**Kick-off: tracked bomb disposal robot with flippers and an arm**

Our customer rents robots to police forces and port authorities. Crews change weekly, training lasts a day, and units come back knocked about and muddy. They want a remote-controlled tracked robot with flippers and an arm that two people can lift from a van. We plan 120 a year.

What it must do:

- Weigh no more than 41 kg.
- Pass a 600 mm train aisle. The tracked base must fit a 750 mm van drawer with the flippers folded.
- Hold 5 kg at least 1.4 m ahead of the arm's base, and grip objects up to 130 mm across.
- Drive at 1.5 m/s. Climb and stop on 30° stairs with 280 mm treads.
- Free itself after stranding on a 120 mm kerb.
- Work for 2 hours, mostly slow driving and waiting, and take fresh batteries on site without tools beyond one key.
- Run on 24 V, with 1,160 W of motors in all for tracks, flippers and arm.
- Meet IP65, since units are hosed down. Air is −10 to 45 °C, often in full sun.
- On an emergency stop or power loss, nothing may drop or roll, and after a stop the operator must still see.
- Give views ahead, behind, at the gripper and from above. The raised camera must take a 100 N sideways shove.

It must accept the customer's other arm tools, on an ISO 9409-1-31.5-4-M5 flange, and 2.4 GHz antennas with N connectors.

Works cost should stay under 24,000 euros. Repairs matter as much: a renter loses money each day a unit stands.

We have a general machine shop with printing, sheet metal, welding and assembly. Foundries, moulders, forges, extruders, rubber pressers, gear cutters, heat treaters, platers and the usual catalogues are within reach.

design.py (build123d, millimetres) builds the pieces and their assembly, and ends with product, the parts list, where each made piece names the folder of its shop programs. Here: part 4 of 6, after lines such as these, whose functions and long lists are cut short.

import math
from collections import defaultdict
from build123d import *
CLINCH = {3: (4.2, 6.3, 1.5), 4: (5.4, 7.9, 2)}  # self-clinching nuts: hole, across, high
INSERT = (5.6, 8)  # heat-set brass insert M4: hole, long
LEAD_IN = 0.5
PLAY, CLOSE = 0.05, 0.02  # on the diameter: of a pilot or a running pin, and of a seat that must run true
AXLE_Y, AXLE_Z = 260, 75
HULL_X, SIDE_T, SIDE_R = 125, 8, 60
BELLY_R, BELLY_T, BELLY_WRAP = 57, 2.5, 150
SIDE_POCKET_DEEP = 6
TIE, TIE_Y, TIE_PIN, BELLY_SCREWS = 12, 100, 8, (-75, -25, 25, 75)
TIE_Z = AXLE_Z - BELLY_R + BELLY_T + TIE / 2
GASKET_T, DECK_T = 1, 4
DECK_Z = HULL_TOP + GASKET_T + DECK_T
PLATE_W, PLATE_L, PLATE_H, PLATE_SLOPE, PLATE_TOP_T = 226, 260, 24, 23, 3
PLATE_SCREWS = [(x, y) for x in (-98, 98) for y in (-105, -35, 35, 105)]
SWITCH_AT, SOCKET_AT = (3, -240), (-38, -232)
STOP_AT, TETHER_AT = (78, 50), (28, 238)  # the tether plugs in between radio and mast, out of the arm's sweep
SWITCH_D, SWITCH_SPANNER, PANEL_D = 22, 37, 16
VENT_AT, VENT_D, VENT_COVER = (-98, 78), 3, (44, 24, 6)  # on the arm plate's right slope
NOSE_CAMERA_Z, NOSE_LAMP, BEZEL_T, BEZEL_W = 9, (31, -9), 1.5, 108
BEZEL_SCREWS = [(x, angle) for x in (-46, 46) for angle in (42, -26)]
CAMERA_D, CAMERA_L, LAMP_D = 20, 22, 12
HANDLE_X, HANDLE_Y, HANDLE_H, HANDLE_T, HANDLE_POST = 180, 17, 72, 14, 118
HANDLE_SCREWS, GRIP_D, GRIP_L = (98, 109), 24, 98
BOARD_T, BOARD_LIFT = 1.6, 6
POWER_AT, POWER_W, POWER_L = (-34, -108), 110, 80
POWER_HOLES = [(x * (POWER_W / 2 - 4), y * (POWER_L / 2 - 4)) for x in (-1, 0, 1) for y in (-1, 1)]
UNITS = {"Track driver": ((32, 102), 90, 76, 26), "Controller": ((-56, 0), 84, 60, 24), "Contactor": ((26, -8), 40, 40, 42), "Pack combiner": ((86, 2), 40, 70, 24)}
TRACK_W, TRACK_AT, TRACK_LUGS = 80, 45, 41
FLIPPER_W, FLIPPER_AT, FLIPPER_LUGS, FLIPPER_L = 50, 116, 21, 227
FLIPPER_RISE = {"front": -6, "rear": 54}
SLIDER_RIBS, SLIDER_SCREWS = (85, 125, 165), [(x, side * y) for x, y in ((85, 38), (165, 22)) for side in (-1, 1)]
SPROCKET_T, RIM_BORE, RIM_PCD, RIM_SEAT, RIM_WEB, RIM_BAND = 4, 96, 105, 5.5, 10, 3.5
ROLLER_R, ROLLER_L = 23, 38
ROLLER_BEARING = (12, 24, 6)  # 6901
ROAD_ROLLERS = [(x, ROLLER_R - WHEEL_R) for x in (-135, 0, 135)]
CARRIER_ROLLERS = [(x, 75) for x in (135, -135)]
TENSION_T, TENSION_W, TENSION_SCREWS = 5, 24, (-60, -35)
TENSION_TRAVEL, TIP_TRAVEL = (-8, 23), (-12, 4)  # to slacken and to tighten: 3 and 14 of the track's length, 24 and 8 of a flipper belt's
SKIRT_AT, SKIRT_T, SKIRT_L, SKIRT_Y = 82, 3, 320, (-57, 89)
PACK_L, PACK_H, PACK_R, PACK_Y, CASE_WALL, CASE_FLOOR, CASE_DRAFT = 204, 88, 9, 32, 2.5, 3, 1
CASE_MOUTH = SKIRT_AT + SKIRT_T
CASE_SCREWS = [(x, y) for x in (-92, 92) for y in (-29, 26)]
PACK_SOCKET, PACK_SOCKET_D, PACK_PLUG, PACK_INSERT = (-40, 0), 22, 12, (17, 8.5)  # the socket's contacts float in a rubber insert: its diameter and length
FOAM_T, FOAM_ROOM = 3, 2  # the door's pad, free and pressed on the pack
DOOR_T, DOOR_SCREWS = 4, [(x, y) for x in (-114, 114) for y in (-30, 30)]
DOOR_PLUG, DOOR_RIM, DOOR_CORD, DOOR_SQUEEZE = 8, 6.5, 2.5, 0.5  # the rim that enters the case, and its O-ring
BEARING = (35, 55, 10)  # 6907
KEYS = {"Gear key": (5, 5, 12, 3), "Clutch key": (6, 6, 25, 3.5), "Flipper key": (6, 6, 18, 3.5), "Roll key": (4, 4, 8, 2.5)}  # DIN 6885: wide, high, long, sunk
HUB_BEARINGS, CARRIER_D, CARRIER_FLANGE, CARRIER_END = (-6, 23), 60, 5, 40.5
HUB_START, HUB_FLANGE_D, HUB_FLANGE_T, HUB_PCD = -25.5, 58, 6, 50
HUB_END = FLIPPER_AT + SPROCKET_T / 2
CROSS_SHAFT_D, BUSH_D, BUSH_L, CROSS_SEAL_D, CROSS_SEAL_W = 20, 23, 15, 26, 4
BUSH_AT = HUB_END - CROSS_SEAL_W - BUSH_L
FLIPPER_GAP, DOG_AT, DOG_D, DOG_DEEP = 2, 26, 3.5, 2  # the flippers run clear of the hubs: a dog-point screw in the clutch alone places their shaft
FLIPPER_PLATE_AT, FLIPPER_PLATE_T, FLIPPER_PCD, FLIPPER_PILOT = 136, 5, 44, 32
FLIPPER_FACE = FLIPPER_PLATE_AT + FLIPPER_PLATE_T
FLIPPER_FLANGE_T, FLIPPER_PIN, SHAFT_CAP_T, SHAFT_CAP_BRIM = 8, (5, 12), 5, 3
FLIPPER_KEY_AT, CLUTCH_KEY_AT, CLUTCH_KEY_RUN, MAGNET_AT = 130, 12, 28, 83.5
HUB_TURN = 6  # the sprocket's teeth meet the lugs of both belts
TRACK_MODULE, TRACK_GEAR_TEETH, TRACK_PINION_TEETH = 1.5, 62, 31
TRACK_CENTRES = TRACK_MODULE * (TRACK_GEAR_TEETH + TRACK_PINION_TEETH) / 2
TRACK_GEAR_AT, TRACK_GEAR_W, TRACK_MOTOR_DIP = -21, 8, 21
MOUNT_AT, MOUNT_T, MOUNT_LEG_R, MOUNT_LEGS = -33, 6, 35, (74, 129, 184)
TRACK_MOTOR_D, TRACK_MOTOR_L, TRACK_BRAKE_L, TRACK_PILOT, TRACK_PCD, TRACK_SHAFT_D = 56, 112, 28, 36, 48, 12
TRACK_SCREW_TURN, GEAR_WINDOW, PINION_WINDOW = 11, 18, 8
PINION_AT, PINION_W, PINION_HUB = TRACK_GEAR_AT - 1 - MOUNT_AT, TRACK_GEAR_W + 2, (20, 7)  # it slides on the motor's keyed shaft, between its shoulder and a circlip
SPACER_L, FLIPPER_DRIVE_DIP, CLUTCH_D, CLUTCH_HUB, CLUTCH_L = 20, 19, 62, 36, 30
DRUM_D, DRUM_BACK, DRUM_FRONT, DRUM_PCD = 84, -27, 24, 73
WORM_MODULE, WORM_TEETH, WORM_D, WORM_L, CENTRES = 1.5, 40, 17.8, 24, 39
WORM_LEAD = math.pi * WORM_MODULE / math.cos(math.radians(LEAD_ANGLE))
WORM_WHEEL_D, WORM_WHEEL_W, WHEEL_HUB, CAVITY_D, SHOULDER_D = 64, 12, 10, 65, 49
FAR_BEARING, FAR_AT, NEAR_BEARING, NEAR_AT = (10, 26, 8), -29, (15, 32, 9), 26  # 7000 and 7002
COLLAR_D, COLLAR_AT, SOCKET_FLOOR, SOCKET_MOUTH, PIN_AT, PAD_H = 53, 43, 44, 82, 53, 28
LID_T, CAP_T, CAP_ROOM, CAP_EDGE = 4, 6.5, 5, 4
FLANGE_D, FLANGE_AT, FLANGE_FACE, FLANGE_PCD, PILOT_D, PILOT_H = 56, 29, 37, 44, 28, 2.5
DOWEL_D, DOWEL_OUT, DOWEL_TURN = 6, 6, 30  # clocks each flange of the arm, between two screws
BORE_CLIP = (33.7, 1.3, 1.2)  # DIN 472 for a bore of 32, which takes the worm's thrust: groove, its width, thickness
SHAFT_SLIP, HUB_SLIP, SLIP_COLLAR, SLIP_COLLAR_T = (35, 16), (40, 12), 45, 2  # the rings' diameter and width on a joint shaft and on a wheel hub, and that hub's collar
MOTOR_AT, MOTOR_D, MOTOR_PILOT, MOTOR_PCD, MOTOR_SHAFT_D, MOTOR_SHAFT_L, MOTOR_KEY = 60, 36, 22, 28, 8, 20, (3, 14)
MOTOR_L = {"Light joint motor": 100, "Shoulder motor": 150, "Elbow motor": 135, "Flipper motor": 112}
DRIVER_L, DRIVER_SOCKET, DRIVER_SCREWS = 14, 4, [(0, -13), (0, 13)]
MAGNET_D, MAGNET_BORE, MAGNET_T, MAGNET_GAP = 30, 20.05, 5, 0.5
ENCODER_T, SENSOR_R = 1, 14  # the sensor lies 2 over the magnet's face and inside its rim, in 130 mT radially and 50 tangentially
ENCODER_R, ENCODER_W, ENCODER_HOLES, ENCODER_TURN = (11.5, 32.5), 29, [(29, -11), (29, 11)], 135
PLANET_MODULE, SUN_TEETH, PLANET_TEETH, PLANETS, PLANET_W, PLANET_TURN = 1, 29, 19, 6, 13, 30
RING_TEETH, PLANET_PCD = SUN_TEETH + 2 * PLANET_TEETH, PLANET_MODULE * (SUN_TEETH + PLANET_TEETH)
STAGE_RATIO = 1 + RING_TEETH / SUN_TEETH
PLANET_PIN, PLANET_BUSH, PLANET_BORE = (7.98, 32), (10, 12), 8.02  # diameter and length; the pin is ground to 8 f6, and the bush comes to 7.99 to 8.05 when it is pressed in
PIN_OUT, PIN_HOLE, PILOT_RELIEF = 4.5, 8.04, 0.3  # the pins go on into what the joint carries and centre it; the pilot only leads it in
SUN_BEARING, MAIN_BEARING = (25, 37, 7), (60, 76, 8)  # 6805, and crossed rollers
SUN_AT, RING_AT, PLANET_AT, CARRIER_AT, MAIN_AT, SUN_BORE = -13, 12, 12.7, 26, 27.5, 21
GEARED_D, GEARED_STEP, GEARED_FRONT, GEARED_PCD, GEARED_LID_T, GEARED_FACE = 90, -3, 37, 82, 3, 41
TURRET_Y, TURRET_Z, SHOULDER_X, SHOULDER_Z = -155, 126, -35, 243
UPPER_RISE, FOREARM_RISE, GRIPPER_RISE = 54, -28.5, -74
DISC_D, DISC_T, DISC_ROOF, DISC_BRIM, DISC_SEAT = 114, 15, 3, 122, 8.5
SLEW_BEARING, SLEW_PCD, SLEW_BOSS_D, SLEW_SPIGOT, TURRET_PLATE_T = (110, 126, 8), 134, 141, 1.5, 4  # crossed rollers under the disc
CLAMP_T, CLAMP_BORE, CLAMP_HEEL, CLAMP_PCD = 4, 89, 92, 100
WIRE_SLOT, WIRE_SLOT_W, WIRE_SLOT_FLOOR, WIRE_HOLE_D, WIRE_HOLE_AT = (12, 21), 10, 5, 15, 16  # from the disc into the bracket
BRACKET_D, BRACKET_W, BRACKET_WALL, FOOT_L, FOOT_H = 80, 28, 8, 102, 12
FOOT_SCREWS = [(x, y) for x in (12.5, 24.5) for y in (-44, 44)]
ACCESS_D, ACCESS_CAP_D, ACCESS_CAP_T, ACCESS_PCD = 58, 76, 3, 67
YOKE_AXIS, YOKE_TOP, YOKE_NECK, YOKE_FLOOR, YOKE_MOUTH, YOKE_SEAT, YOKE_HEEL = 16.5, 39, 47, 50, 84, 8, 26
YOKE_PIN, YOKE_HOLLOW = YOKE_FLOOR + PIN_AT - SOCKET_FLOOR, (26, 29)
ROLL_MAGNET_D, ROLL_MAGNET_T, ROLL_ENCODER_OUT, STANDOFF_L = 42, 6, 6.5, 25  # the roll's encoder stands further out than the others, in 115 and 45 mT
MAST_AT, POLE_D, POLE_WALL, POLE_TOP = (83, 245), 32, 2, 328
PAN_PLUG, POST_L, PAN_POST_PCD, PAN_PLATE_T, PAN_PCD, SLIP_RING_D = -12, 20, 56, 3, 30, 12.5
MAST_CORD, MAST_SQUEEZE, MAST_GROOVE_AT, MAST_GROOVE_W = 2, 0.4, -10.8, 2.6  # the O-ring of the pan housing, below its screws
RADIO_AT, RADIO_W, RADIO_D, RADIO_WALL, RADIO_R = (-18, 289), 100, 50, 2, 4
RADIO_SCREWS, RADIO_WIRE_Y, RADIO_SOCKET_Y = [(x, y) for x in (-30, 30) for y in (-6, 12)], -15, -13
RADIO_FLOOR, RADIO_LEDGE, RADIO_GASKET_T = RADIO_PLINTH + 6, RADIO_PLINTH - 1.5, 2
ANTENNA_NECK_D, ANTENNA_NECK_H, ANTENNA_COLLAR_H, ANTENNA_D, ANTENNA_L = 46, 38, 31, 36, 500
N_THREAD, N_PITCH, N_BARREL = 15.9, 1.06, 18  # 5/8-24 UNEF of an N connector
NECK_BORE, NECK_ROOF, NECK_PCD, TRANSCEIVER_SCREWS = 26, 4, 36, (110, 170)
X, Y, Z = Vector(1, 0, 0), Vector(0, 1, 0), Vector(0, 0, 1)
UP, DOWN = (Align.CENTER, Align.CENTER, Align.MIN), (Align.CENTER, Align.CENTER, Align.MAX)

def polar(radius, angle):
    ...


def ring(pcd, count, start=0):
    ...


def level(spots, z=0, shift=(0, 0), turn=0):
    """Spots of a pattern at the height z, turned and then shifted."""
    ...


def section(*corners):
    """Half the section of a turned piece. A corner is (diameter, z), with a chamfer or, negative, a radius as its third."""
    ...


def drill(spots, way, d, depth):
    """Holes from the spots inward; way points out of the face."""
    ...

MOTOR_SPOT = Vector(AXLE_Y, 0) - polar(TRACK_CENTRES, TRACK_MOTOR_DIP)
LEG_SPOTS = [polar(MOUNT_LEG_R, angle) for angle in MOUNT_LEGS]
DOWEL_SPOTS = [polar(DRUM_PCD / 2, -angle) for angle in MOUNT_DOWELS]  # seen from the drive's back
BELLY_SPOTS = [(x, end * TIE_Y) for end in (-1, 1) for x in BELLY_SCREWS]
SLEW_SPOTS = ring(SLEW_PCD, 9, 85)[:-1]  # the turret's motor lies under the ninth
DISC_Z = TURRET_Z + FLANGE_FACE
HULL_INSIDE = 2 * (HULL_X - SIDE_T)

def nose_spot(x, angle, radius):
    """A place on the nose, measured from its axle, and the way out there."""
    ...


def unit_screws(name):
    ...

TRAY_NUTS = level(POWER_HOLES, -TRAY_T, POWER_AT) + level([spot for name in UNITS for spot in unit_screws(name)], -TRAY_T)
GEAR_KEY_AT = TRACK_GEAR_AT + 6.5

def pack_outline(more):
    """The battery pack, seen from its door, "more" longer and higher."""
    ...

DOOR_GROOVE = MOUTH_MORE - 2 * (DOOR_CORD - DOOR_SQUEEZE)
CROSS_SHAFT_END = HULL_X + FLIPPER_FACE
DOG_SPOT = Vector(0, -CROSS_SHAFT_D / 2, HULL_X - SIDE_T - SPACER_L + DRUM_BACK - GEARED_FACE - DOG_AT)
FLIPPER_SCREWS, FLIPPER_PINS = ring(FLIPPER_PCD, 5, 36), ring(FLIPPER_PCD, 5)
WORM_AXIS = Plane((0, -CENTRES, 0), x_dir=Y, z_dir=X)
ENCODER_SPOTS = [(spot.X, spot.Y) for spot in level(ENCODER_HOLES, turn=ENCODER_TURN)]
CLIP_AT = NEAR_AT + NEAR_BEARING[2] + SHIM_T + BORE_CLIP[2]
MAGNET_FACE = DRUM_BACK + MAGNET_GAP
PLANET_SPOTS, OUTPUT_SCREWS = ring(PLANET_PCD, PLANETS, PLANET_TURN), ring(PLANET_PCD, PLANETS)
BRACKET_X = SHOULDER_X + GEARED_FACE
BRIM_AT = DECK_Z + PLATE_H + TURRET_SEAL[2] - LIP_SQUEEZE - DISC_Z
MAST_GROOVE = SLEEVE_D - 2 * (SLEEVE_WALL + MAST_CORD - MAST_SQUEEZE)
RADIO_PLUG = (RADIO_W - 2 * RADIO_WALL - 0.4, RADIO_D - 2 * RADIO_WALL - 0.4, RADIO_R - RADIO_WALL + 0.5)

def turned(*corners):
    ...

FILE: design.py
def make_door_seal():
    """An O-ring, as it lies in the door's groove."""
    path = pack_outline(DOOR_GROOVE + DOOR_CORD).wire()
    with BuildPart() as seal:
        with BuildSketch(Plane(path @ 0, z_dir=path % 0)):
            Circle(DOOR_CORD / 2)
        sweep(path=path)
    return seal.part


def make_mast_seal():
    """An O-ring, as it lies in the pan housing's groove."""
    with BuildPart() as seal:
        Torus((MAST_GROOVE + MAST_CORD) / 2, MAST_CORD / 2)
    return seal.part


def make_clinch_nut(size):
    """It bears on z = 0, and its knurled shank bites into the sheet."""
    hole, d, height = CLINCH[size]
    return turned((size, -height), (d, -height, 0.2), (d, 0), (hole + 0.1, 0), (hole + 0.1, 1.4), (size, 1.4))


def make_pack_socket():
    d, floor = PACK_INSERT[0], CASE_FLOOR - PACK_INSERT[1]
    return turned((0, -14), (PACK_SOCKET_D, -14, LEAD_IN), (PACK_SOCKET_D, 0), (PACK_SOCKET_D + 4, 0), (PACK_SOCKET_D + 4, CASE_FLOOR - 0.5, LEAD_IN), (d, CASE_FLOOR - 0.5), (d, floor), (0, floor))


def make_pack_insert():
    """In its socket's coordinates."""
    d, floor = PACK_INSERT[0], CASE_FLOOR - PACK_INSERT[1]
    return turned((PACK_PLUG, floor), (d, floor), (d, CASE_FLOOR - 0.5), (PACK_PLUG, CASE_FLOOR - 0.5, 1.5))


def make_capped_socket():
    """With its screw cap on."""
    return turned((0, -18), (PANEL_D, -18, LEAD_IN), (PANEL_D, 0), (24, 0), (24, 3), (20, 3), (20, 6), (26, 6), (26, 20, 1.5), (0, 20))


def make_deck_socket():
    return turned((0, -10), (PANEL_D, -10, LEAD_IN), (PANEL_D, 0), (19, 0), (19, 3), (12, 3), (12, 11, LEAD_IN), (0, 11))


def make_deck_plug():
    """In its socket's coordinates."""
    return turned((0, 11), (12, 11), (12, 3.5), (15, 3.5, LEAD_IN), (15, 16), (13, 16), (13, 30), (8, 38), (0, 38))


def make_arm_socket():
    """Its mouth lies on z = 0."""
    return turned((0, -14), (WIRE_HOLE_D - 0.1, -14, LEAD_IN), (WIRE_HOLE_D - 0.1, 0), (10, 0, LEAD_IN), (10, -5), (0, -5))


def make_arm_plug():
    """In its socket's coordinates."""
    return turned((0, -4), (10, -4, LEAD_IN), (10, 0), (12, 0), (12, 12, 1), (0, 12))


def make_standoff():
    with BuildPart() as standoff:
        with BuildSketch():
            RegularPolygon(2.5, 6, major_radius=False)
        extrude(amount=STANDOFF_L)
        Cylinder(1.25, 6, align=DOWN)
        drill([(0, 0, STANDOFF_L)], Z, 2.5, 7)
    return standoff.part


def make_v_ring(seat_d, d, height):
    """Drawn free, with its back on z = 0; it is stretched over its seat."""
    bore = seat_d - 0.9
    return turned((bore, 0), (d - 1.5, 0), (d - 1.5, 1.4), (seat_d + 2.5, 1.4), (d, height - 0.4), (d - 0.5, height), (seat_d, 1.7), (bore, 1.7))


def make_radio_gasket():
    """Drawn free."""
    with BuildPart() as gasket:
        with BuildSketch():
            RectangleRounded(RADIO_W, RADIO_D, RADIO_R)
            RectangleRounded(*RADIO_PLUG, mode=Mode.SUBTRACT)
        extrude(amount=RADIO_GASKET_T)
    return gasket.part


def make_stop_button():
    return turned((0, -30), (PANEL_D, -30, LEAD_IN), (PANEL_D, 0), (20, 0), (20, 5), (14, 5), (14, 13), (30, 13), (30, 24, -7), (0, 24))

def make_main_switch():
    with BuildPart() as switch:
        revolve(section((0, -38), (SWITCH_D, -38, LEAD_IN), (SWITCH_D, 0), (46, 0), (46, 8, 1), (42, 8), (42, 14, 2), (0, 14)), Axis.Z)
        with BuildSketch(Plane.XY.offset(14)):
            SlotOverall(38, 10, rotation=20)
        extrude(amount=8)
    return switch.part


def make_camera():
    return turned((0, 2.5 - CAMERA_L), (CAMERA_D, 2.5 - CAMERA_L, LEAD_IN), (CAMERA_D, 0), (CAMERA_D + 4, 0), (CAMERA_D + 4, 2.5, LEAD_IN), (14, 2.5), (11, 1.5), (0, 1.5))


def make_lamp():
    return turned((0, -13), (LAMP_D, -13, LEAD_IN), (LAMP_D, 0), (LAMP_D + 3, 0), (LAMP_D + 3, 1.5, LEAD_IN), (0, 1.5))


def make_slip_ring():
    """The flange bears on z = 0."""
    return turned((0, -17), (SLIP_RING_D, -17), (SLIP_RING_D, -1.5), (18, -1.5), (18, 0), (SLIP_RING_D, 0), (SLIP_RING_D, 3.5), (8, 3.5), (8, -4), (0, -4))


def make_slip_ring_rotor():
    return turned((0, -3.9), (7.9, -3.9), (7.9, 12, LEAD_IN), (0, 12))


def make_thumb_screw():
    return turned((0, -10), (5, -10, LEAD_IN), (5, 0), (10, 0), (10, 7.5), (20, 7.5, LEAD_IN), (20, 11.5, LEAD_IN), (0, 11.5))


def make_antenna_jack():
    """Its flange bears on z = 0."""
    return turned((0, -14), (9, -14, LEAD_IN), (9, -3), (22, -3), (22, 0), (N_THREAD, 0), (N_THREAD, N_BARREL, LEAD_IN), (0, N_BARREL))


def make_antenna_collar():
    """The antenna's N plug; its rim seats on the neck, round the jack's nut."""
    deep = N_BARREL - NECK_ROOF + 0.5
    with BuildPart() as collar:
        revolve(section((24, 0), (ANTENNA_NECK_D, 0, 1), (ANTENNA_NECK_D, 6), (41, 6), (41, ANTENNA_COLLAR_H, 1), (ANTENNA_D, ANTENNA_COLLAR_H), (ANTENNA_D, deep + 2), (0, deep + 2), (0, deep), (N_THREAD, deep), (N_THREAD, 3.5), (24, 3.5)), Axis.Z)
        with BuildSketch(Plane.XY.offset(9)):
            RegularPolygon(ANTENNA_NECK_D / 2 - 1, 6, major_radius=False)
            Circle(20, mode=Mode.SUBTRACT)
        extrude(amount=ANTENNA_COLLAR_H - 12)
    return collar.part


def make_antenna():
    foot, top = N_BARREL - NECK_ROOF + 2.5, ANTENNA_COLLAR_H + ANTENNA_L
    return turned((0, foot), (ANTENNA_D - PLAY, foot), (ANTENNA_D - PLAY, top, -4), (0, top))


# ---------------------------------------------------------------- assembly

PLACES, BODIES, SCREWS = defaultdict(list), defaultdict(list, hull=[]), {}
JOINS, JOINTS, COUPLES, LOOPS, DRIVES = [], [], [], [], []
FLIP = Rot(180, 0, 0)


def frame(origin, x_dir, z_dir):
    return Plane(origin, x_dir=x_dir, z_dir=z_dir).location


def facing(spot, way):
    return Plane(spot, z_dir=way).location


def point(place, spot=(0, 0, 0)):
    return (place * Pos(spot)).position


def heading(place, way):
    return point(place, way) - point(place)


def listed(vector):
    return [round(value, 9) + 0 for value in vector]


def angle_in(place, way):
    """The angle of a direction about the z axis of a frame."""
    return math.degrees(math.atan2(way.dot(heading(place, Y)), way.dot(heading(place, X))))


def hinge(name, on, moves, place, way=Z, **more):
    JOINTS.append({"name": name, "type": "hinge", "on": on, "moves": moves, "at": listed(point(place)), "axis": listed(heading(place, way)), **more})


def drive(joint, motor, rated, peak, speed, **more):
    DRIVES.append({"joint": joint, "by": motor, "rated": rated, "peak": peak, "speed": speed, **more})


class Bench:
    """What is put together in one go: its frame, the body that takes its pieces, and the steps so far."""

    def __init__(self, place, body, steps=None):
        self.place, self.body, self.steps = place, body, [] if steps is None else steps

    def at(self, place=Pos(), body=None):
        """The same bench, seen from another frame."""
        return Bench(self.place * place, body or self.body, self.steps)

    def aside(self, place=Pos(), body=None):
        """A new bench for a group."""
        return Bench(self.place * place, body or self.body)

    def copy(self, piece, place=Pos(), body=None):
        PLACES[piece].append(self.place * place)
        name = f"{piece}-{len(PLACES[piece])}"
        BODIES[body or self.body].append(name)
        return name

    def step(self, names, way, travel):
        self.steps.append({"put": names, "from": listed(heading(self.place, way)), "travel": travel})

    def detour(self, *moves, **more):
        """The last step takes these moves, listed from its place outward."""
        self.steps[-1] = {"put": self.steps[-1]["put"], "path": [listed(heading(self.place, move)) for move in moves], **more}

    def put(self, piece, place=Pos(), way=Z, travel=60, body=None, **joins):
        name = self.copy(piece, place, body)
        self.step([name], way, travel)
        JOINS.extend([name, other, kind] for kind, other in joins.items())
        return name

    def put_all(self, piece, places, way=Z, travel=60):
        names = [self.copy(piece, place) for place in places]
        self.step(names, way, travel)
        return names

    def fit(self, name, group, way=Z, travel=120):
        self.steps.append({"group": name, "steps": group.steps})
        self.step([f"@{name}"], way, travel)

    def screw(self, kind, d, length, spots, way=Z):
        """All screws but the battery doors' go in with thread locker, which also seals the holes through the hull; it isn't listed as a join"""
        piece = f"{kind} screw M{d}x{length}"
        SCREWS[piece] = f"{kind} screw", d, length
        return self.put_all(piece, [facing(spot, way) for spot in spots], way, length + d + 2)

    def bearing(self, size, z, way, inner, outer, travel=70):
        """Returns the two rings; inner and outer are their bodies."""
        rings = [self.copy(f"Bearing {size} {part} ring", Pos(0, 0, z), body) for part, body in (("inner", inner), ("outer", outer))]
        self.step(rings, way, travel)
        return rings

    def key(self, key, d, z):
        return self.put(key, Pos(d / 2 - KEYS[key][3], 0, z), X, 12)

    def both_sides(self):
        return self, self.at(Rot(0, 0, 180))

    def belt(self, piece, ply, z, travel):
        """A belt with the cords that it is moulded over."""
        mould = self.aside(Pos(0, 0, z))
        band = mould.put(piece, overmould=mould.put(ply), travel=travel)
        self.fit(f"{band} with its cords", mould, Z, travel)
        return band

    def motor(self, motor, turn, body, way=-Z):
        """Case and shaft, with the face on this bench's origin."""
        both = [self.copy(motor), self.copy(f"{motor} shaft", Rot(0, 0, turn), body)]
        self.step(both, way, 80)
        return both


def press(*pairs):
    JOINS.extend([a, b, "press"] for a, b in pairs)


def clinch(bench, size, spots, sheet):
    press(*[(nut, sheet) for nut in bench.put_all(f"Clinch nut M{size}", [Pos(spot) for spot in spots], -Z, 10)])


def fit_worm(bench, name, motor, housing, far, wheel, turn):
    """Screws the worm in past a wheel that stands at the angle "turn", shims it and plugs its motor in. Returns the motor and the worm's couple, but for its drive and ratio."""
    fixed, spinning, spin, axis = bench.body, f"{name} worm", -WORM_TEETH * turn % 360, bench.at(WORM_AXIS.location)
    on_worm = axis.aside(body=spinning)
    worm = on_worm.put("Worm", Rot(0, 0, spin))
    near = on_worm.bearing("7002", NEAR_AT, Z, spinning, fixed)
    axis.fit(f"{name} worm and bearing", on_worm)
    axis.detour(Z * (WORM_L + 6), Z * 100, lead=round(WORM_LEAD, 3), at=listed(point(axis.place)))
    axis.put("Shim", Pos(0, 0, NEAR_AT + NEAR_BEARING[2]))
    axis.put("Bore circlip", Pos(0, 0, CLIP_AT - BORE_CLIP[2]), snap=housing)
    head = axis.aside()
    both = head.at(Pos(0, 0, MOTOR_AT) * FLIP).motor(motor, -spin, spinning)
    head.put("Motor flange", way=-Z)
    head.screw("Cap", 3, 12, level(ring(MOTOR_PCD, 4, 45), MOTOR_AT - 6), -Z)
    rear = head.at(Pos(0, 0, MOTOR_AT + MOTOR_L[motor]))
    rear.put("Joint driver")
    rear.screw("Cap", 3, 10, level(DRIVER_SCREWS, 6))
    axis.fit(f"{name} motor", head, Z, 60)
    press(*[both for inner, outer in (far, near) for both in ((inner, worm), (outer, housing))])
    hinge(spinning, fixed, spinning, axis.place)
    return both, {"follows": spinning, "between": [worm, wheel]}


def worm_drive(bench, name, moving, turn, sense):
    """The drive of turret or wrist in the bench's frame. Its shaft goes to the body "moving" and stands at the angle "turn"; sense is 1 if the joint turns the shaft anticlockwise."""
    fixed = bench.body
    housing = bench.put("Worm housing")
    far = bench.at(WORM_AXIS.location).bearing("7000", FAR_AT, Z, f"{name} worm", fixed, 120)
    back = bench.bearing("6907", -WHEEL_HUB - BEARING[2], Z, moving, fixed)
    output = bench.aside(Rot(0, 0, turn), moving)
    shaft = output.put("Joint shaft")
    cover = bench.aside()
    lid = cover.put("Drive lid")
    front = cover.bearing("6907", WHEEL_HUB, -Z, moving, fixed)
    cover.put("Joint seal", Pos(0, 0, DRUM_FRONT + LID_T) * FLIP, press=lid)
    output.fit(f"{name} lid", cover, -Z, 70)
    slip = output.put("Tolerance ring 35", way=-Z, snap=shaft)
    output.put("Flange dowel", Pos(*polar(FLANGE_PCD / 2, DOWEL_TURN), FLANGE_AT), travel=20, press=shaft)
    wheel = output.put("Worm wheel", way=-Z, press=slip)
    bench.fit(f"{name} output", output, Z, 60)
    bench.put("Circlip 35", Pos(0, 0, -WHEEL_HUB - BEARING[2] - 1.5), -Z, 20, moving, snap=shaft)
    motor, couple = fit_worm(bench, name, "Light joint motor", housing, far, wheel, turn)
    press((back[1], housing), (front[1], lid), (back[0], shaft), (front[0], shaft))
    COUPLES.append(couple | {"drive": name, "ratio": -WORM_TEETH * sense})
    fit_encoder(bench, shaft, moving)
    return motor


def fit_splined_wheel(bench, name):
    return bench.put("Splined worm wheel", way=-Z)


def fit_slipping_wheel(bench, name):
    unit = bench.aside()
    slip = unit.put("Tolerance ring 40", snap=unit.put("Wheel hub"))
    wheel = unit.put("Short worm wheel", press=slip)
    bench.fit(f"{name} wheel and hub", unit, -Z, 60)
    bench.put("Wheel washer", Pos(0, 0, WHEEL_HUB - SLIP_COLLAR_T))
    return wheel


def geared_drive(bench, name, moving, turn, motor, sense, fit_wheel):
    """As worm_drive, with the planetary stage; its carrier goes to the body "moving". Returns the motor and the output flange."""
    fixed, turning, sun_turn = bench.body, f"{name} sun", (turn + PLANET_TURN) * STAGE_RATIO % 360
    housing = bench.put("Geared housing")
    far = bench.at(WORM_AXIS.location).bearing("7000", FAR_AT, Z, f"{name} worm", fixed, 120)
    back = bench.bearing("6805", SUN_AT - SUN_BEARING[2], Z, turning, fixed)
    stage = bench.aside(Rot(0, 0, sun_turn), turning)
    sun, wheel = stage.put("Sun gear"), fit_wheel(stage, name)
    for z, way in ((-WHEEL_HUB - 1.5, -Z), (WHEEL_HUB, Z)):
        stage.put("Circlip 30", Pos(0, 0, z), way, 30, snap=sun)
    bench.fit(f"{name} sun and wheel", stage, Z, 70)
    both, couple = fit_worm(bench, name, motor, housing, far, wheel, sun_turn)
    bench.put("Thrust washer", Pos(0, 0, RING_AT), travel=40)
    output = bench.aside(Rot(0, 0, turn), moving)
    carrier = output.put("Planet carrier")
    front, main = output.bearing("6805", CARRIER_AT, -Z, turning, moving), output.bearing("CRB 60", MAIN_AT, Z, moving, fixed)
    flange = output.put("Output flange")
    pins = output.put_all("Planet pin", [Pos(spot) for spot in level(PLANET_SPOTS, GEARED_FACE + PIN_OUT - PLANET_PIN[1])], travel=40)
    cartridge = output.at(Rot(0, 0, -turn), fixed)  # the planets go on their pins by hand and in sight, and the ring gear keeps them in step for the sun
    gear = cartridge.put("Ring gear", way=-Z, travel=40)
    for k in range(PLANETS):
        body, angle = f"{name} planet {k + 1}", turn + PLANET_TURN + 360 * k / PLANETS
        pair = cartridge.aside(Pos(*polar(PLANET_PCD / 2, angle), PLANET_AT) * Rot(0, 0, angle * (1 - RING_TEETH / PLANET_TEETH) % 360), body)
        planet = pair.put("Planet")
        pair.put("Planet bush", Pos(0, 0, (PLANET_W - PLANET_BUSH[1]) / 2), travel=20, press=planet)
        cartridge.fit(body, pair, -Z, 30)
        hinge(body, moving, body, pair.place)
        COUPLES.append({"follows": body, "drive": name, "ratio": -sense * RING_TEETH / PLANET_TEETH, "between": [planet, gear]})
    bench.fit(f"{name} output", output, Z, 40)
    cover = bench.aside()
    cover.put("Output seal", Pos(0, 0, GEARED_FRONT + GEARED_LID_T) * FLIP, press=cover.put("Geared lid"))
    bench.fit(f"{name} lid", cover, Z, 20)
    bench.screw("Countersunk", 3, 10, level(ring(GEARED_PCD, 6), GEARED_FRONT + GEARED_LID_T))
    press(*[(rings[1], housing) for rings in (back, main)], (back[0], sun), (front[0], sun), (front[1], carrier), (main[0], carrier), *[(pin, other) for pin in pins for other in (carrier, flange)])
    hinge(turning, fixed, turning, bench.place)
    COUPLES.extend([{"follows": turning, "drive": name, "ratio": sense * STAGE_RATIO, "between": [sun, planet]}, couple | {"drive": turning, "ratio": -WORM_TEETH}])
    return both, flange


def pin_tube(bench):
    for side in (-1, 1):
        bench.screw("Button", 6, 16, [(PIN_AT, -CENTRES + side * PAD_H, 0)], Y * side)


def fit_tube(bench, tube):
    bench.put(tube, WORM_AXIS.location * Pos(0, 0, SOCKET_FLOOR), X, 200)
    pin_tube(bench)


def fit_encoder(bench, shaft, moving):
    bench.put("Encoder magnet", Pos(0, 0, MAGNET_FACE), -Z, 20, moving, glue=shaft)
    bench.put("Encoder board", Pos(0, 0, DRUM_BACK) * Rot(0, 0, ENCODER_TURN) * FLIP, -Z, 20)
    bench.screw("Button", 2.5, 5, level(ENCODER_SPOTS, DRUM_BACK - ENCODER_T), -Z)


def fit_cap(bench):
    """Lid, cap and tube, like all screwed covers and flanges of the arm and like the radio's lid, are bedded on flange sealant, which isn't listed as a join"""
    bench.put("Drive cap", Pos(0, 0, DRUM_BACK), -Z, 20)
    bench.screw("Button", 4, 8, level(ring(DRUM_PCD, 4), DRUM_BACK - CAP_T + 3.5), -Z)


def fit_panel_part(bench, piece, spot, panel, d=PANEL_D):
    part = bench.put(piece, Pos(spot))
    bench.put(f"Panel nut M{d}", Pos(spot) * Pos(0, 0, -panel) * FLIP, -Z, 45)
    return part


def fit_rim(bench, piece, far):
    """On the face of a sprocket plate that has the countersinks, or on the far one."""
    side = bench.at(Rot(0, 0, 75) * FLIP if far else Rot(0, 0, 15))
    side.put(piece, travel=130)
    side.screw("Cap", 4, 8, level(ring(RIM_PCD, 3), RIM_SEAT))


def fit_sprocket(bench, name, rim, far):
    """With its inner rim only, so that the belt's lugs can slide into its teeth."""
    sprocket = bench.aside()
    plate = sprocket.put("Sprocket plate")
    fit_rim(sprocket, rim, far)
    bench.fit(name, sprocket)
    bench.screw("Countersunk", 4, 10, level(ring(HUB_PCD, 6), SPROCKET_T / 2))
    return plate


def wheel_of(side, end, hand):
    """The frame and the body of a side's driven wheel (end 1) or its idler."""
    return side.at(Pos(end * AXLE_Y, 0, 0) * Rot(0, 0, 90 - end * (90 + HUB_TURN)), f"{hand} track" if end > 0 else f"{hand} idler")


def fit_roller(bench, piece, body, axle):
    """The bench's origin is the roller's middle."""
    group, half = bench.aside(body=body), ROLLER_L / 2
    roller = group.put(piece)
    rings = [group.bearing("6901", -half, -Z, bench.body, body, 20)]
    bench.fit(body, group, Z, 70)
    rings.append(bench.bearing("6901", half - ROLLER_BEARING[2], Z, bench.body, body, 20))
    press(*[both for inner, outer in rings for both in ((inner, axle), (outer, roller))])
    bench.put("Circlip 12", Pos(0, 0, half), Z, 30, snap=axle)
    hinge(body, bench.body, body, bench.place)
    return body, roller


def flipper_drive(side):
    return side * Pos(-AXLE_Y, 0, 0) * Rot(0, 0, -FLIPPER_DRIVE_DIP) * Pos(0, 0, DRUM_BACK - SIDE_T - SPACER_L) * FLIP


def build_side(bench, hand, pair):
    """A side plate with its two wheels, the track motor of this hand and the drive of one pair of flippers. Returns the wheels' sprocket plates by end."""
    track, flippers, sprockets = f"{hand} track", f"{pair} flippers", {}
    plate = bench.put("Side plate")
    for end in (1, -1):
        axle, turning = bench.at(Pos(end * AXLE_Y, 0, 0)), wheel_of(bench, end, hand)
        body = turning.body
        carrier = axle.put("Hub carrier", Rot(0, 0, 0 if end > 0 else -FLIPPER_DRIVE_DIP), glue=plate)  # flange sealant; the screws carry the load
        rings = [axle.bearing("6907", HUB_BEARINGS[1], Z, body, "hull")]
        axle.put("Hub seal", Pos(0, 0, CARRIER_END - 0.2) * FLIP, press=carrier)
        if end > 0:
            axle.screw("Cap", 4, 12, level(ring(DRUM_PCD, 4), CARRIER_FLANGE))
        wheel = turning.aside()
        hub = wheel.put("Track hub")
        wheel.put("Shaft bush", Pos(0, 0, BUSH_AT), press=hub)
        wheel.put("Shaft seal", Pos(0, 0, HUB_END) * FLIP, press=hub)
        wheel.put("Shaft seal", Pos(0, 0, HUB_START), -Z, press=hub)
        sprockets[end] = fit_sprocket(wheel.at(Pos(0, 0, TRACK_AT) * FLIP), f"{body} sprocket", "Track rim", False)
        axle.fit(f"{body} wheel", wheel, Z, 80)
        rings.append(axle.bearing("6907", HUB_BEARINGS[0], -Z, body, "hull"))
        turning.put("Circlip 35", Pos(0, 0, HUB_BEARINGS[0] - 1.5), -Z, 30, snap=hub)
        press(*[both for inner, outer in rings for both in ((inner, hub), (outer, carrier))])
        hinge(body, "hull", body, axle.place)
        if end > 0:
            turning.key("Gear key", BEARING[0], GEAR_KEY_AT)
            gear = turning.put("Track gear", Pos(0, 0, TRACK_GEAR_AT), -Z, 30)
            turning.put("Circlip 35", Pos(0, 0, TRACK_GEAR_AT - 1.5), -Z, 30, snap=hub)
    mount = bench.at(Pos(MOTOR_SPOT) * Rot(0, 0, TRACK_MOTOR_DIP) * Pos(0, 0, MOUNT_AT))
    unit, spin = mount.aside(), mesh_turn(TRACK_GEAR_TEETH, TRACK_PINION_TEETH, 180, -HUB_TURN - TRACK_MOTOR_DIP)
    unit.put("Motor mount")
    motor = unit.at(Rot(0, 0, TRACK_SCREW_TURN - 45)).motor("Track motor", spin - TRACK_SCREW_TURN + 45, f"{track} motor")
    unit.screw("Countersunk", 4, 12, level(ring(TRACK_PCD, 4, TRACK_SCREW_TURN), MOUNT_T))
    pinion = unit.put("Track pinion", Pos(0, 0, PINION_AT) * Rot(0, 0, spin), body=f"{track} motor")
    unit.put("Circlip 12", Pos(0, 0, PINION_AT + PINION_W), Z, 20, f"{track} motor", snap=motor[1])
    board = unit.at(Pos(TRACK_CENTRES, 0, 0) * Rot(0, 180, 0))
    board.put("Encoder board")
    board.screw("Button", 2.5, 6, level(ENCODER_HOLES, ENCODER_T))
    mount.fit(f"{track} drive", unit, -Z, 40)
    mount.screw("Cap", 5, 30, level(LEG_SPOTS), -Z)
    hinge(f"{track} motor", "hull", f"{track} motor", mount.place)
    COUPLES.append({"follows": f"{track} motor", "drive": track, "ratio": -TRACK_GEAR_TEETH / TRACK_PINION_TEETH, "between": [pinion, gear]})
    drive(track, motor, 11, 22, 1440, brake=True)

    axle = bench.at(Pos(-AXLE_Y, 0, 0) * Rot(0, 0, -FLIPPER_DRIVE_DIP))
    spacer = axle.aside(Pos(0, 0, -SIDE_T - SPACER_L))
    ring_piece = spacer.put("Drive spacer")
    press(*[(dowel, ring_piece) for dowel in spacer.put_all("Mount dowel", [Pos(spot) for spot in level(DOWEL_SPOTS, (SPACER_L - DOWELS["Mount dowel"][1]) / 2)], travel=40)])
    axle.fit(f"{pair} spacer", spacer, -Z, 30)
    unit = Bench(flipper_drive(bench.place), "hull")
    turn = angle_in(unit.place, flipper_way(pair))
    motor, _ = geared_drive(unit, flippers, flippers, turn, "Flipper motor", -1, fit_splined_wheel)
    fit_tube(unit, "Motor sleeve")
    clutch = unit.at(Rot(0, 0, turn) * Pos(0, 0, GEARED_FACE), flippers)
    clutch.put("Slip clutch")  # set to 1.6 times what the rated load at full reach asks, and drawn as one piece
    clutch.screw("Cap", 5, 22, level(OUTPUT_SCREWS, 8))
    axle.fit(f"{pair} flipper drive", unit, -Z, 20)
    axle.screw("Cap", 4, 40, level(ring(DRUM_PCD, 4), CARRIER_FLANGE))
    drive(flippers, motor, 100, 150, 20)
    bay = Vector(PACK_SOCKET) + Y * PACK_Y
    socket = fit_panel_part(bench, "Pack socket", bay, SIDE_T - SIDE_POCKET_DEEP, PACK_SOCKET_D)
    bench.put("Pack socket insert", Pos(bay), travel=20, glue=socket)  # it comes bonded in
    return sprockets


def mesh_turn(teeth, pinion_teeth, toward, turn):
    """The angle at which a pinion meshes, if it lies in the direction "toward" from a gear that stands at "turn"."""
    return (toward + 180 + 180 / pinion_teeth + (toward - turn) * teeth / pinion_teeth) % 360


def flipper_way(pair):
    y, z = polar(1, FLIPPER_RISE[pair])
    return Vector(0, -y if pair == "front" else y, z)


def fit_cross_shaft(side, pair):
    """It is pushed through the closed hull, with tape over its keyseats for the seals' sake; its keys are laid in beside the clutch and slid home."""
    body = f"{pair} flippers"
    cross = side.at(Pos(-AXLE_Y, 0, -HULL_X) * Rot(0, 0, angle_in(side.place, flipper_way(pair))), body)
    magnet = cross.copy("Encoder magnet", Pos(0, 0, -MAGNET_AT - MAGNET_T))
    Bench(Pos(), body, side.steps).step([magnet], Z, 100)
    shaft = cross.put("Flipper shaft", travel=2 * CROSS_SHAFT_END + 10, glue=magnet)
    for half in cross.both_sides():
        JOINS.append([half.key("Clutch key", CROSS_SHAFT_D, CLUTCH_KEY_AT), shaft, "glue"])
        half.detour(-Z * CLUTCH_KEY_RUN, X * (15 / math.cos(math.radians(FLIPPER_RISE[pair])) - 6), -Z * 5, heading(half.place.inverse(), Z * 100))
    cross.put("Dog screw", facing(DOG_SPOT + Y * DOG_DEEP, -Y), -Y, 15)
    hinge(body, "hull", body, cross.place)


def build_track(bench, hand, sprockets):
    """Rollers, belt, battery and the plates that close the track. The belt goes on slack, before the outer rims and the carrier rollers."""
    wheels = [(f"{hand} idler", sprockets[-1])]
    for k, spot in enumerate(ROAD_ROLLERS, 1):
        station = bench.at(Pos(spot))
        axle = station.put("Road axle")
        station.screw("Cap", 5, 16, [(0, 0, -SIDE_T)], -Z)
        wheels.append(fit_roller(station.at(Pos(0, 0, TRACK_AT)), "Roller", f"{hand} roller {k}", axle))
    track = bench.belt("Track", "Track cords", TRACK_AT, 200)
    for end in (-1, 1):
        fit_rim(wheel_of(bench, end, hand).at(Pos(0, 0, TRACK_AT) * FLIP), "Track rim", True)
    for k, spot in enumerate(CARRIER_ROLLERS, len(ROAD_ROLLERS) + 1):
        station = bench.at(Pos(spot))
        tensioner = station.aside()
        tensioner.put("Tension plate")
        axle = tensioner.put("Carrier axle", Pos(0, 0, TENSION_T))
        tensioner.screw("Countersunk", 6, 16, [(0, 0, 0)], -Z)
        wheels.append(fit_roller(tensioner.at(Pos(0, 0, TRACK_AT)), "Roller", f"{hand} roller {k}", axle))
        station.fit(f"{hand} tensioner {k}", tensioner)
        station.detour(Y * TENSION_TRAVEL[0], -X * math.copysign(2 * ROLLER_R, spot[0]), Z * 120)
        station.screw("Cap", 5, 12, [(0, y, TENSION_T) for y in TENSION_SCREWS])
    COUPLES.extend({"follows": body, "drive": f"{hand} track", "between": [wheel, sprockets[1]], "belt": track} for body, wheel in wheels)
    bay = bench.at(Pos(0, PACK_Y, 0))
    case = bay.put("Battery case", travel=100, glue=f"Side plate-{list(SIDES).index(hand) + 1}")  # bedded on sealant
    bay.screw("Countersunk", 4, 10, level(CASE_SCREWS, CASE_FLOOR))
    skirt = bench.aside(Pos(0, 0, SKIRT_AT))
    plate = skirt.put("Track plate", glue=case)
    clinch(skirt, 4, level(DOOR_SCREWS, 0, (0, PACK_Y)), plate)
    bench.fit(f"{hand} track plate", skirt, Z, 60)
    bench.screw("Button", 5, 10, level(ROAD_ROLLERS, CASE_MOUTH))
    bay.put("Battery", Pos(0, 0, CASE_FLOOR), Z, 100)
    door = bay.aside(Pos(0, 0, CASE_MOUTH))
    door.put("Battery pad", Pos(0, 0, -DOOR_PLUG - FOAM_T), -Z, glue=door.put("Battery door"))
    door.put("Door seal", Pos(0, 0, -DOOR_PLUG / 2), -Z, 15)
    bay.fit(f"{hand} battery door", door)
    bay.screw("Countersunk", 4, 10, level(DOOR_SCREWS, CASE_MOUTH + DOOR_T))


def build_flipper(side, end, pair, hand):
    """The belt goes on before the outer rim and the tip wheel, which is then pushed out in its slot."""
    body, wheel = f"{pair} flippers", wheel_of(side, end, hand).at(Pos(0, 0, FLIPPER_AT))
    sprocket = fit_sprocket(wheel, f"{hand} {pair} flipper sprocket", "Flipper rim", True)
    bench = side.at(Pos(end * AXLE_Y, 0, 0) * Rot(0, 0, angle_in(side.place, flipper_way(pair))), body)
    loop = bench.aside()
    belt = loop.belt("Flipper belt", "Flipper cords", FLIPPER_AT, 80)
    rails = loop.aside()
    slider = rails.put("Flipper slider", Pos(0, 0, FLIPPER_AT))
    press(*[(insert, slider) for insert in rails.put_all("Threaded insert", [Pos(spot) for spot in level(SLIDER_SCREWS, FLIPPER_PLATE_AT - INSERT[1])], travel=15)])
    loop.fit(f"{slider} with its inserts", rails)
    loop.detour(-X * 35, Z * 60)
    bench.fit(f"{belt} round its slider", loop, Z, 80)
    fit_rim(wheel, "Flipper rim", False)
    for half in bench.both_sides():
        half.key("Flipper key", CROSS_SHAFT_D, FLIPPER_KEY_AT)
    nose = bench.aside(Pos(FLIPPER_L, 0, FLIPPER_PLATE_AT) * FLIP)
    tip, roller = fit_roller(nose.at(Pos(0, 0, FLIPPER_PLATE_AT - FLIPPER_AT)), "Tip wheel", f"{hand} {pair} tip wheel", nose.put("Tip axle"))
    bench.fit(f"{tip} and axle", nose)
    bench.detour(X * TIP_TRAVEL[0], Z * 60)
    arm = bench.aside(Pos(0, 0, FLIPPER_PLATE_AT))
    plate, hub = arm.put("Flipper plate"), arm.put("Flipper hub", way=-Z)
    pins = arm.put_all("Flipper pin", [Pos(spot) for spot in level(FLIPPER_PINS, FLIPPER_PLATE_T - 0.2 - FLIPPER_PIN[1])], travel=20)
    press(*[(pin, other) for pin in pins for other in (plate, hub)])
    arm.put("Shaft cap", Pos(0, 0, FLIPPER_PLATE_T))
    arm.screw("Countersunk", 4, 16, level(FLIPPER_SCREWS, FLIPPER_PLATE_T + SHAFT_CAP_BRIM))
    bench.fit(f"{hand} {pair} flipper", arm, Z, 60)
    bench.screw("Countersunk", 6, 16, [(0, 0, FLIPPER_FACE + SHAFT_CAP_T)])
    bench.screw("Countersunk", 4, 12, level(SLIDER_SCREWS, FLIPPER_FACE))
    bench.screw("Button", 6, 16, [(FLIPPER_L, 0, FLIPPER_FACE)])
    COUPLES.append({"follows": tip, "drive": wheel.body, "between": [roller, sprocket], "belt": belt})  # it also rolls a little when the flipper swings


def build_belly(bench):
    belly = bench.put("Belly")
    JOINS.extend([belly, plate, "glue"] for plate in ("Side plate-1", "Side plate-2"))  # sealant in the grooves
    for turn in (0, 180):
        rib = bench.at(Rot(0, 0, turn) * Pos(0, -TIE_Y, TIE_Z - AXLE_Z))
        bar = rib.put("Tie bar")
        for way in (-X, X):
            rib.put("Tie pin", facing(way * (HULL_INSIDE - TIE_PIN) / 2, way), way, 15, press=bar)
        nose = bench.at(Rot(0, 0, turn) * Pos(0, -AXLE_Y, 0))
        bezel = nose.put("Camera bezel", way=-Y, glue=belly)  # bedded on sealant
        for x, angle in BEZEL_SCREWS:
            (outer, way), (inner, _) = nose_spot(x, angle, BELLY_R + BEZEL_T), nose_spot(x, angle, BELLY_R - BELLY_T - 0.12)
            JOINS.append([*nose.screw("Button", 4, 10, [outer], way), bezel, "glue"])  # sealant under the head
            nose.put("Lock nut", facing(inner, -way), -way, 12)
        nose.put("Camera", facing((0, -BELLY_R - 6, NOSE_CAMERA_Z), -Y), -Y, 30, glue=bezel)
        for side in (-1, 1):
            nose.put("Lamp", facing((side * NOSE_LAMP[0], -BELLY_R - 5, NOSE_LAMP[1]), -Y), -Y, 30, glue=bezel)
    bench.screw("Countersunk", 3, 10, level(BELLY_SPOTS, -BELLY_R), -Z)


def build_tray(bench):
    clinch(bench, 3, TRAY_NUTS, bench.put("Tray"))
    bench.put_all("Board spacer", [Pos(spot) for spot in level(POWER_HOLES, 0, POWER_AT)])
    bench.put("Power board", Pos(*POWER_AT, BOARD_LIFT))
    bench.screw("Cap", 3, 12, level(POWER_HOLES, BOARD_LIFT + BOARD_T, POWER_AT))
    for name, (spot, *_) in UNITS.items():
        bench.put(name, Pos(spot))
        bench.screw("Button", 3, 6, level(unit_screws(name), 2))


def build_deck(bench):
    """The deck with the turret, the switches, the sockets and the handles."""
    deck = bench.put("Deck")
    fit_panel_part(bench, "Deck socket", MAST_AT, DECK_T)
    bench.put("Small cable bush", Pos(RADIO_AT[0], RADIO_AT[1] + RADIO_WIRE_Y, -DECK_T), -Z, glue=deck)
    shoe = bench.at(Pos(RADIO_AT))
    foot = shoe.put("Radio shoe", glue=deck)  # flange sealant; the screws carry the load
    shoe.screw("Cap", 4, 12, level([spot for spot in RADIO_SCREWS if spot[1] > 0], RADIO_FLOOR - 4))
    shoe.put("Deck socket", Pos(0, RADIO_SOCKET_Y, RADIO_FLOOR))
    shoe.put("Radio gasket", Pos(0, 0, RADIO_LEDGE), glue=foot)
    centre = bench.at(Pos(0, TURRET_Y, 0))
    plate = centre.aside()
    raised = plate.put("Arm plate")
    fit_panel_part(plate, "Main switch", (SWITCH_AT[0], SWITCH_AT[1] - TURRET_Y, PLATE_H), PLATE_TOP_T, SWITCH_D)
    fit_panel_part(plate, "Charge socket", (SOCKET_AT[0], SOCKET_AT[1] - TURRET_Y, PLATE_H), PLATE_TOP_T)
    slope = plate.at(frame((*VENT_AT, PLATE_H - PLATE_SLOPE + PLATE_W / 2 + VENT_AT[0]), -Y, Z - X))
    slope.put("Vent membrane", travel=10, glue=raised)
    slope.put("Vent cover", Pos(0, -4, 0), travel=10, glue=raised)
    slew = plate.at(Pos(0, 0, DISC_Z - DECK_Z), "turret")
    slew.bearing("CRB 110", 0, -Z, "turret", "hull")
    disc = slew.aside()
    disc.put("Turret disc")
    disc.put("Turret seal", Pos(0, 0, BRIM_AT) * FLIP, -Z, 25)
    slew.fit("turret disc and seal", disc, Z, 40)
    slew.put("Clamp ring", way=-Z)
    slew.screw("Countersunk", 4, 12, level(ring(CLAMP_PCD, 8), -CLAMP_T), -Z)
    centre.fit("arm plate", plate)
    centre.screw("Cap", 5, 10, level(PLATE_SCREWS, -DECK_T), -Z)
    unit = Bench(TURRET, "hull")
    motor = worm_drive(unit, "turret", "turret", 0, 1)
    fit_tube(unit, "Motor sleeve")
    lid = unit.at(Pos(0, 0, DRUM_FRONT + LID_T) * Rot(0, 0, -90))
    lid.put("Turret plate")
    lid.screw("Countersunk", 4, 14, level(ring(DRUM_PCD, 6, 90), TURRET_PLATE_T))
    centre.fit("turret drive", unit, -Z)
    centre.screw("Cap", 4, 14, level(SLEW_SPOTS, TURRET_Z + DRUM_FRONT + LID_T - DECK_Z), -Z)
    centre.at(body="turret").screw("Cap", 5, 16, level(ring(FLANGE_PCD, 6, 30), DISC_Z + DISC_SEAT - DECK_Z))
    JOINS.append([raised, deck, "glue"])  # flange sealant; the screws carry the load
    hinge("turret", "hull", "turret", TURRET, range=[-180, 180])
    drive("turret", motor, 45, 90, 25)
    fit_panel_part(bench, "Stop button", STOP_AT, DECK_T)
    fit_panel_part(bench, "Tether socket", TETHER_AT, DECK_T)
    for side in (-1, 1):
        handle = bench.aside()
        handle.put("Handle arm", frame((0, HANDLE_Y + HANDLE_T / 2, 0), X * side, -Y * side))
        handle.put("Handle grip", facing((side * HANDLE_X, HANDLE_Y, HANDLE_H), -Y), -Y)
        handle.screw("Countersunk", 8, 30, [(side * HANDLE_X, HANDLE_Y + HANDLE_T, HANDLE_H)], Y)
        bench.fit(f"{'left' if side > 0 else 'right'} handle", handle)
        bench.screw("Cap", 6, 12, [(side * x, HANDLE_Y + HANDLE_T / 2, -DECK_T) for x in HANDLE_SCREWS], -Z)

def arm_joint(place, name, fixed, moving, holes, motor):
    """Shoulder or elbow, closed, on a bench of its own; "holes" points to a screw of its flange."""
    bench = Bench(place, fixed)
    both, flange = geared_drive(bench, name, moving, angle_in(place, holes), motor, 1, fit_slipping_wheel)
    fit_encoder(bench, bench.put("Cable tube", travel=80, body=moving, press=flange), moving)
    fit_cap(bench)
    return bench, both


def fit_access_cap(bench, length):
    bench.put("Access cap")
    bench.screw("Countersunk", 3, length, level(ring(ACCESS_PCD, 3, 90), ACCESS_CAP_T))


def build_arm(robot):
    """From the turret disc to the wrist's pitch joint."""
    bracket = robot.at(frame((BRACKET_X, TURRET_Y, SHOULDER_Z), Y, X), "turret")
    foot = bracket.aside()
    post = foot.put("Shoulder bracket", glue="Turret disc-1")  # flange sealant; the screws carry the load
    wires = facing((0, -ACCESS_D / 2, WIRE_HOLE_AT), Y)
    foot.put("Arm socket", wires, -Y, 45, glue=post)
    bracket.fit("shoulder bracket", foot, Y, 110)
    robot.at(Pos(0, TURRET_Y, DISC_Z), "turret").screw("Cap", 6, 20, level(FOOT_SCREWS, DISC_T + FOOT_H))
    upper, motor = arm_joint(SHOULDER, "shoulder", "upper arm", "turret", Y, "Shoulder motor")
    hinge("shoulder", "turret", "upper arm", SHOULDER, -Z, range=[-20 - UPPER_RISE, 160 - UPPER_RISE])
    drive("shoulder", motor, 190, 300, 12, brake=True)
    fit_tube(upper, "Upper arm tube")
    elbow, motor = arm_joint(ELBOW, "elbow", "upper arm", "forearm", heading(YOKE, (*polar(1, 30), 0)), "Elbow motor")
    hinge("elbow", "upper arm", "forearm", ELBOW, range=[-170 + ELBOW_BEND, 40 + ELBOW_BEND])
    drive("elbow", motor, 105, 180, 15, brake=True)
    upper.fit("elbow joint", elbow, X, 220)
    pin_tube(Bench(ELBOW, "upper arm", upper.steps))
    robot.fit("upper arm", upper, -X, 60)
    bracket.screw("Cap", 5, 22, level(OUTPUT_SCREWS, BRACKET_WALL))
    bracket.put("Arm plug", wires)
    bracket.detour(Y * 12, Z * 30)
    fit_access_cap(bracket.at(Pos(0, 0, BRACKET_W)), 8)
    yoke = robot.at(YOKE, "forearm")
    yoke.put("Elbow yoke")
    yoke.screw("Cap", 5, 22, level(OUTPUT_SCREWS, YOKE_SEAT, turn=30))
    tube = yoke.aside(frame((YOKE_FLOOR, 0, YOKE_AXIS), Y, X))
    tube.put("Forearm tube")
    tube.put("Motor flange", Pos(0, 0, YOKE_PIN - YOKE_FLOOR + PIN_AT) * FLIP, -Z, 40)
    yoke.fit("forearm tube", tube, X, 60)
    for side in (-1, 1):
        yoke.screw("Button", 6, 16, [(YOKE_PIN, side * (FLANGE_D / 2 - 1.5), YOKE_AXIS)], Y * side)
    pitch = Bench(PITCH_JOINT, "forearm")
    motor = worm_drive(pitch, "wrist pitch", "wrist", angle_in(PITCH_JOINT, heading(WRIST, Y)), -1)
    pitch.screw("Countersunk", 4, 10, level(ring(DRUM_PCD, 6), DRUM_FRONT + LID_T))
    fit_cap(pitch)
    hinge("wrist pitch", "forearm", "wrist", PITCH_JOINT, -Z, range=[-90 + WRIST_BEND, 90 + WRIST_BEND])
    drive("wrist pitch", motor, 45, 90, 25)
    yoke.fit("pitch joint", pitch, X, 190)
    pin_tube(robot.at(PITCH_JOINT, "forearm"))
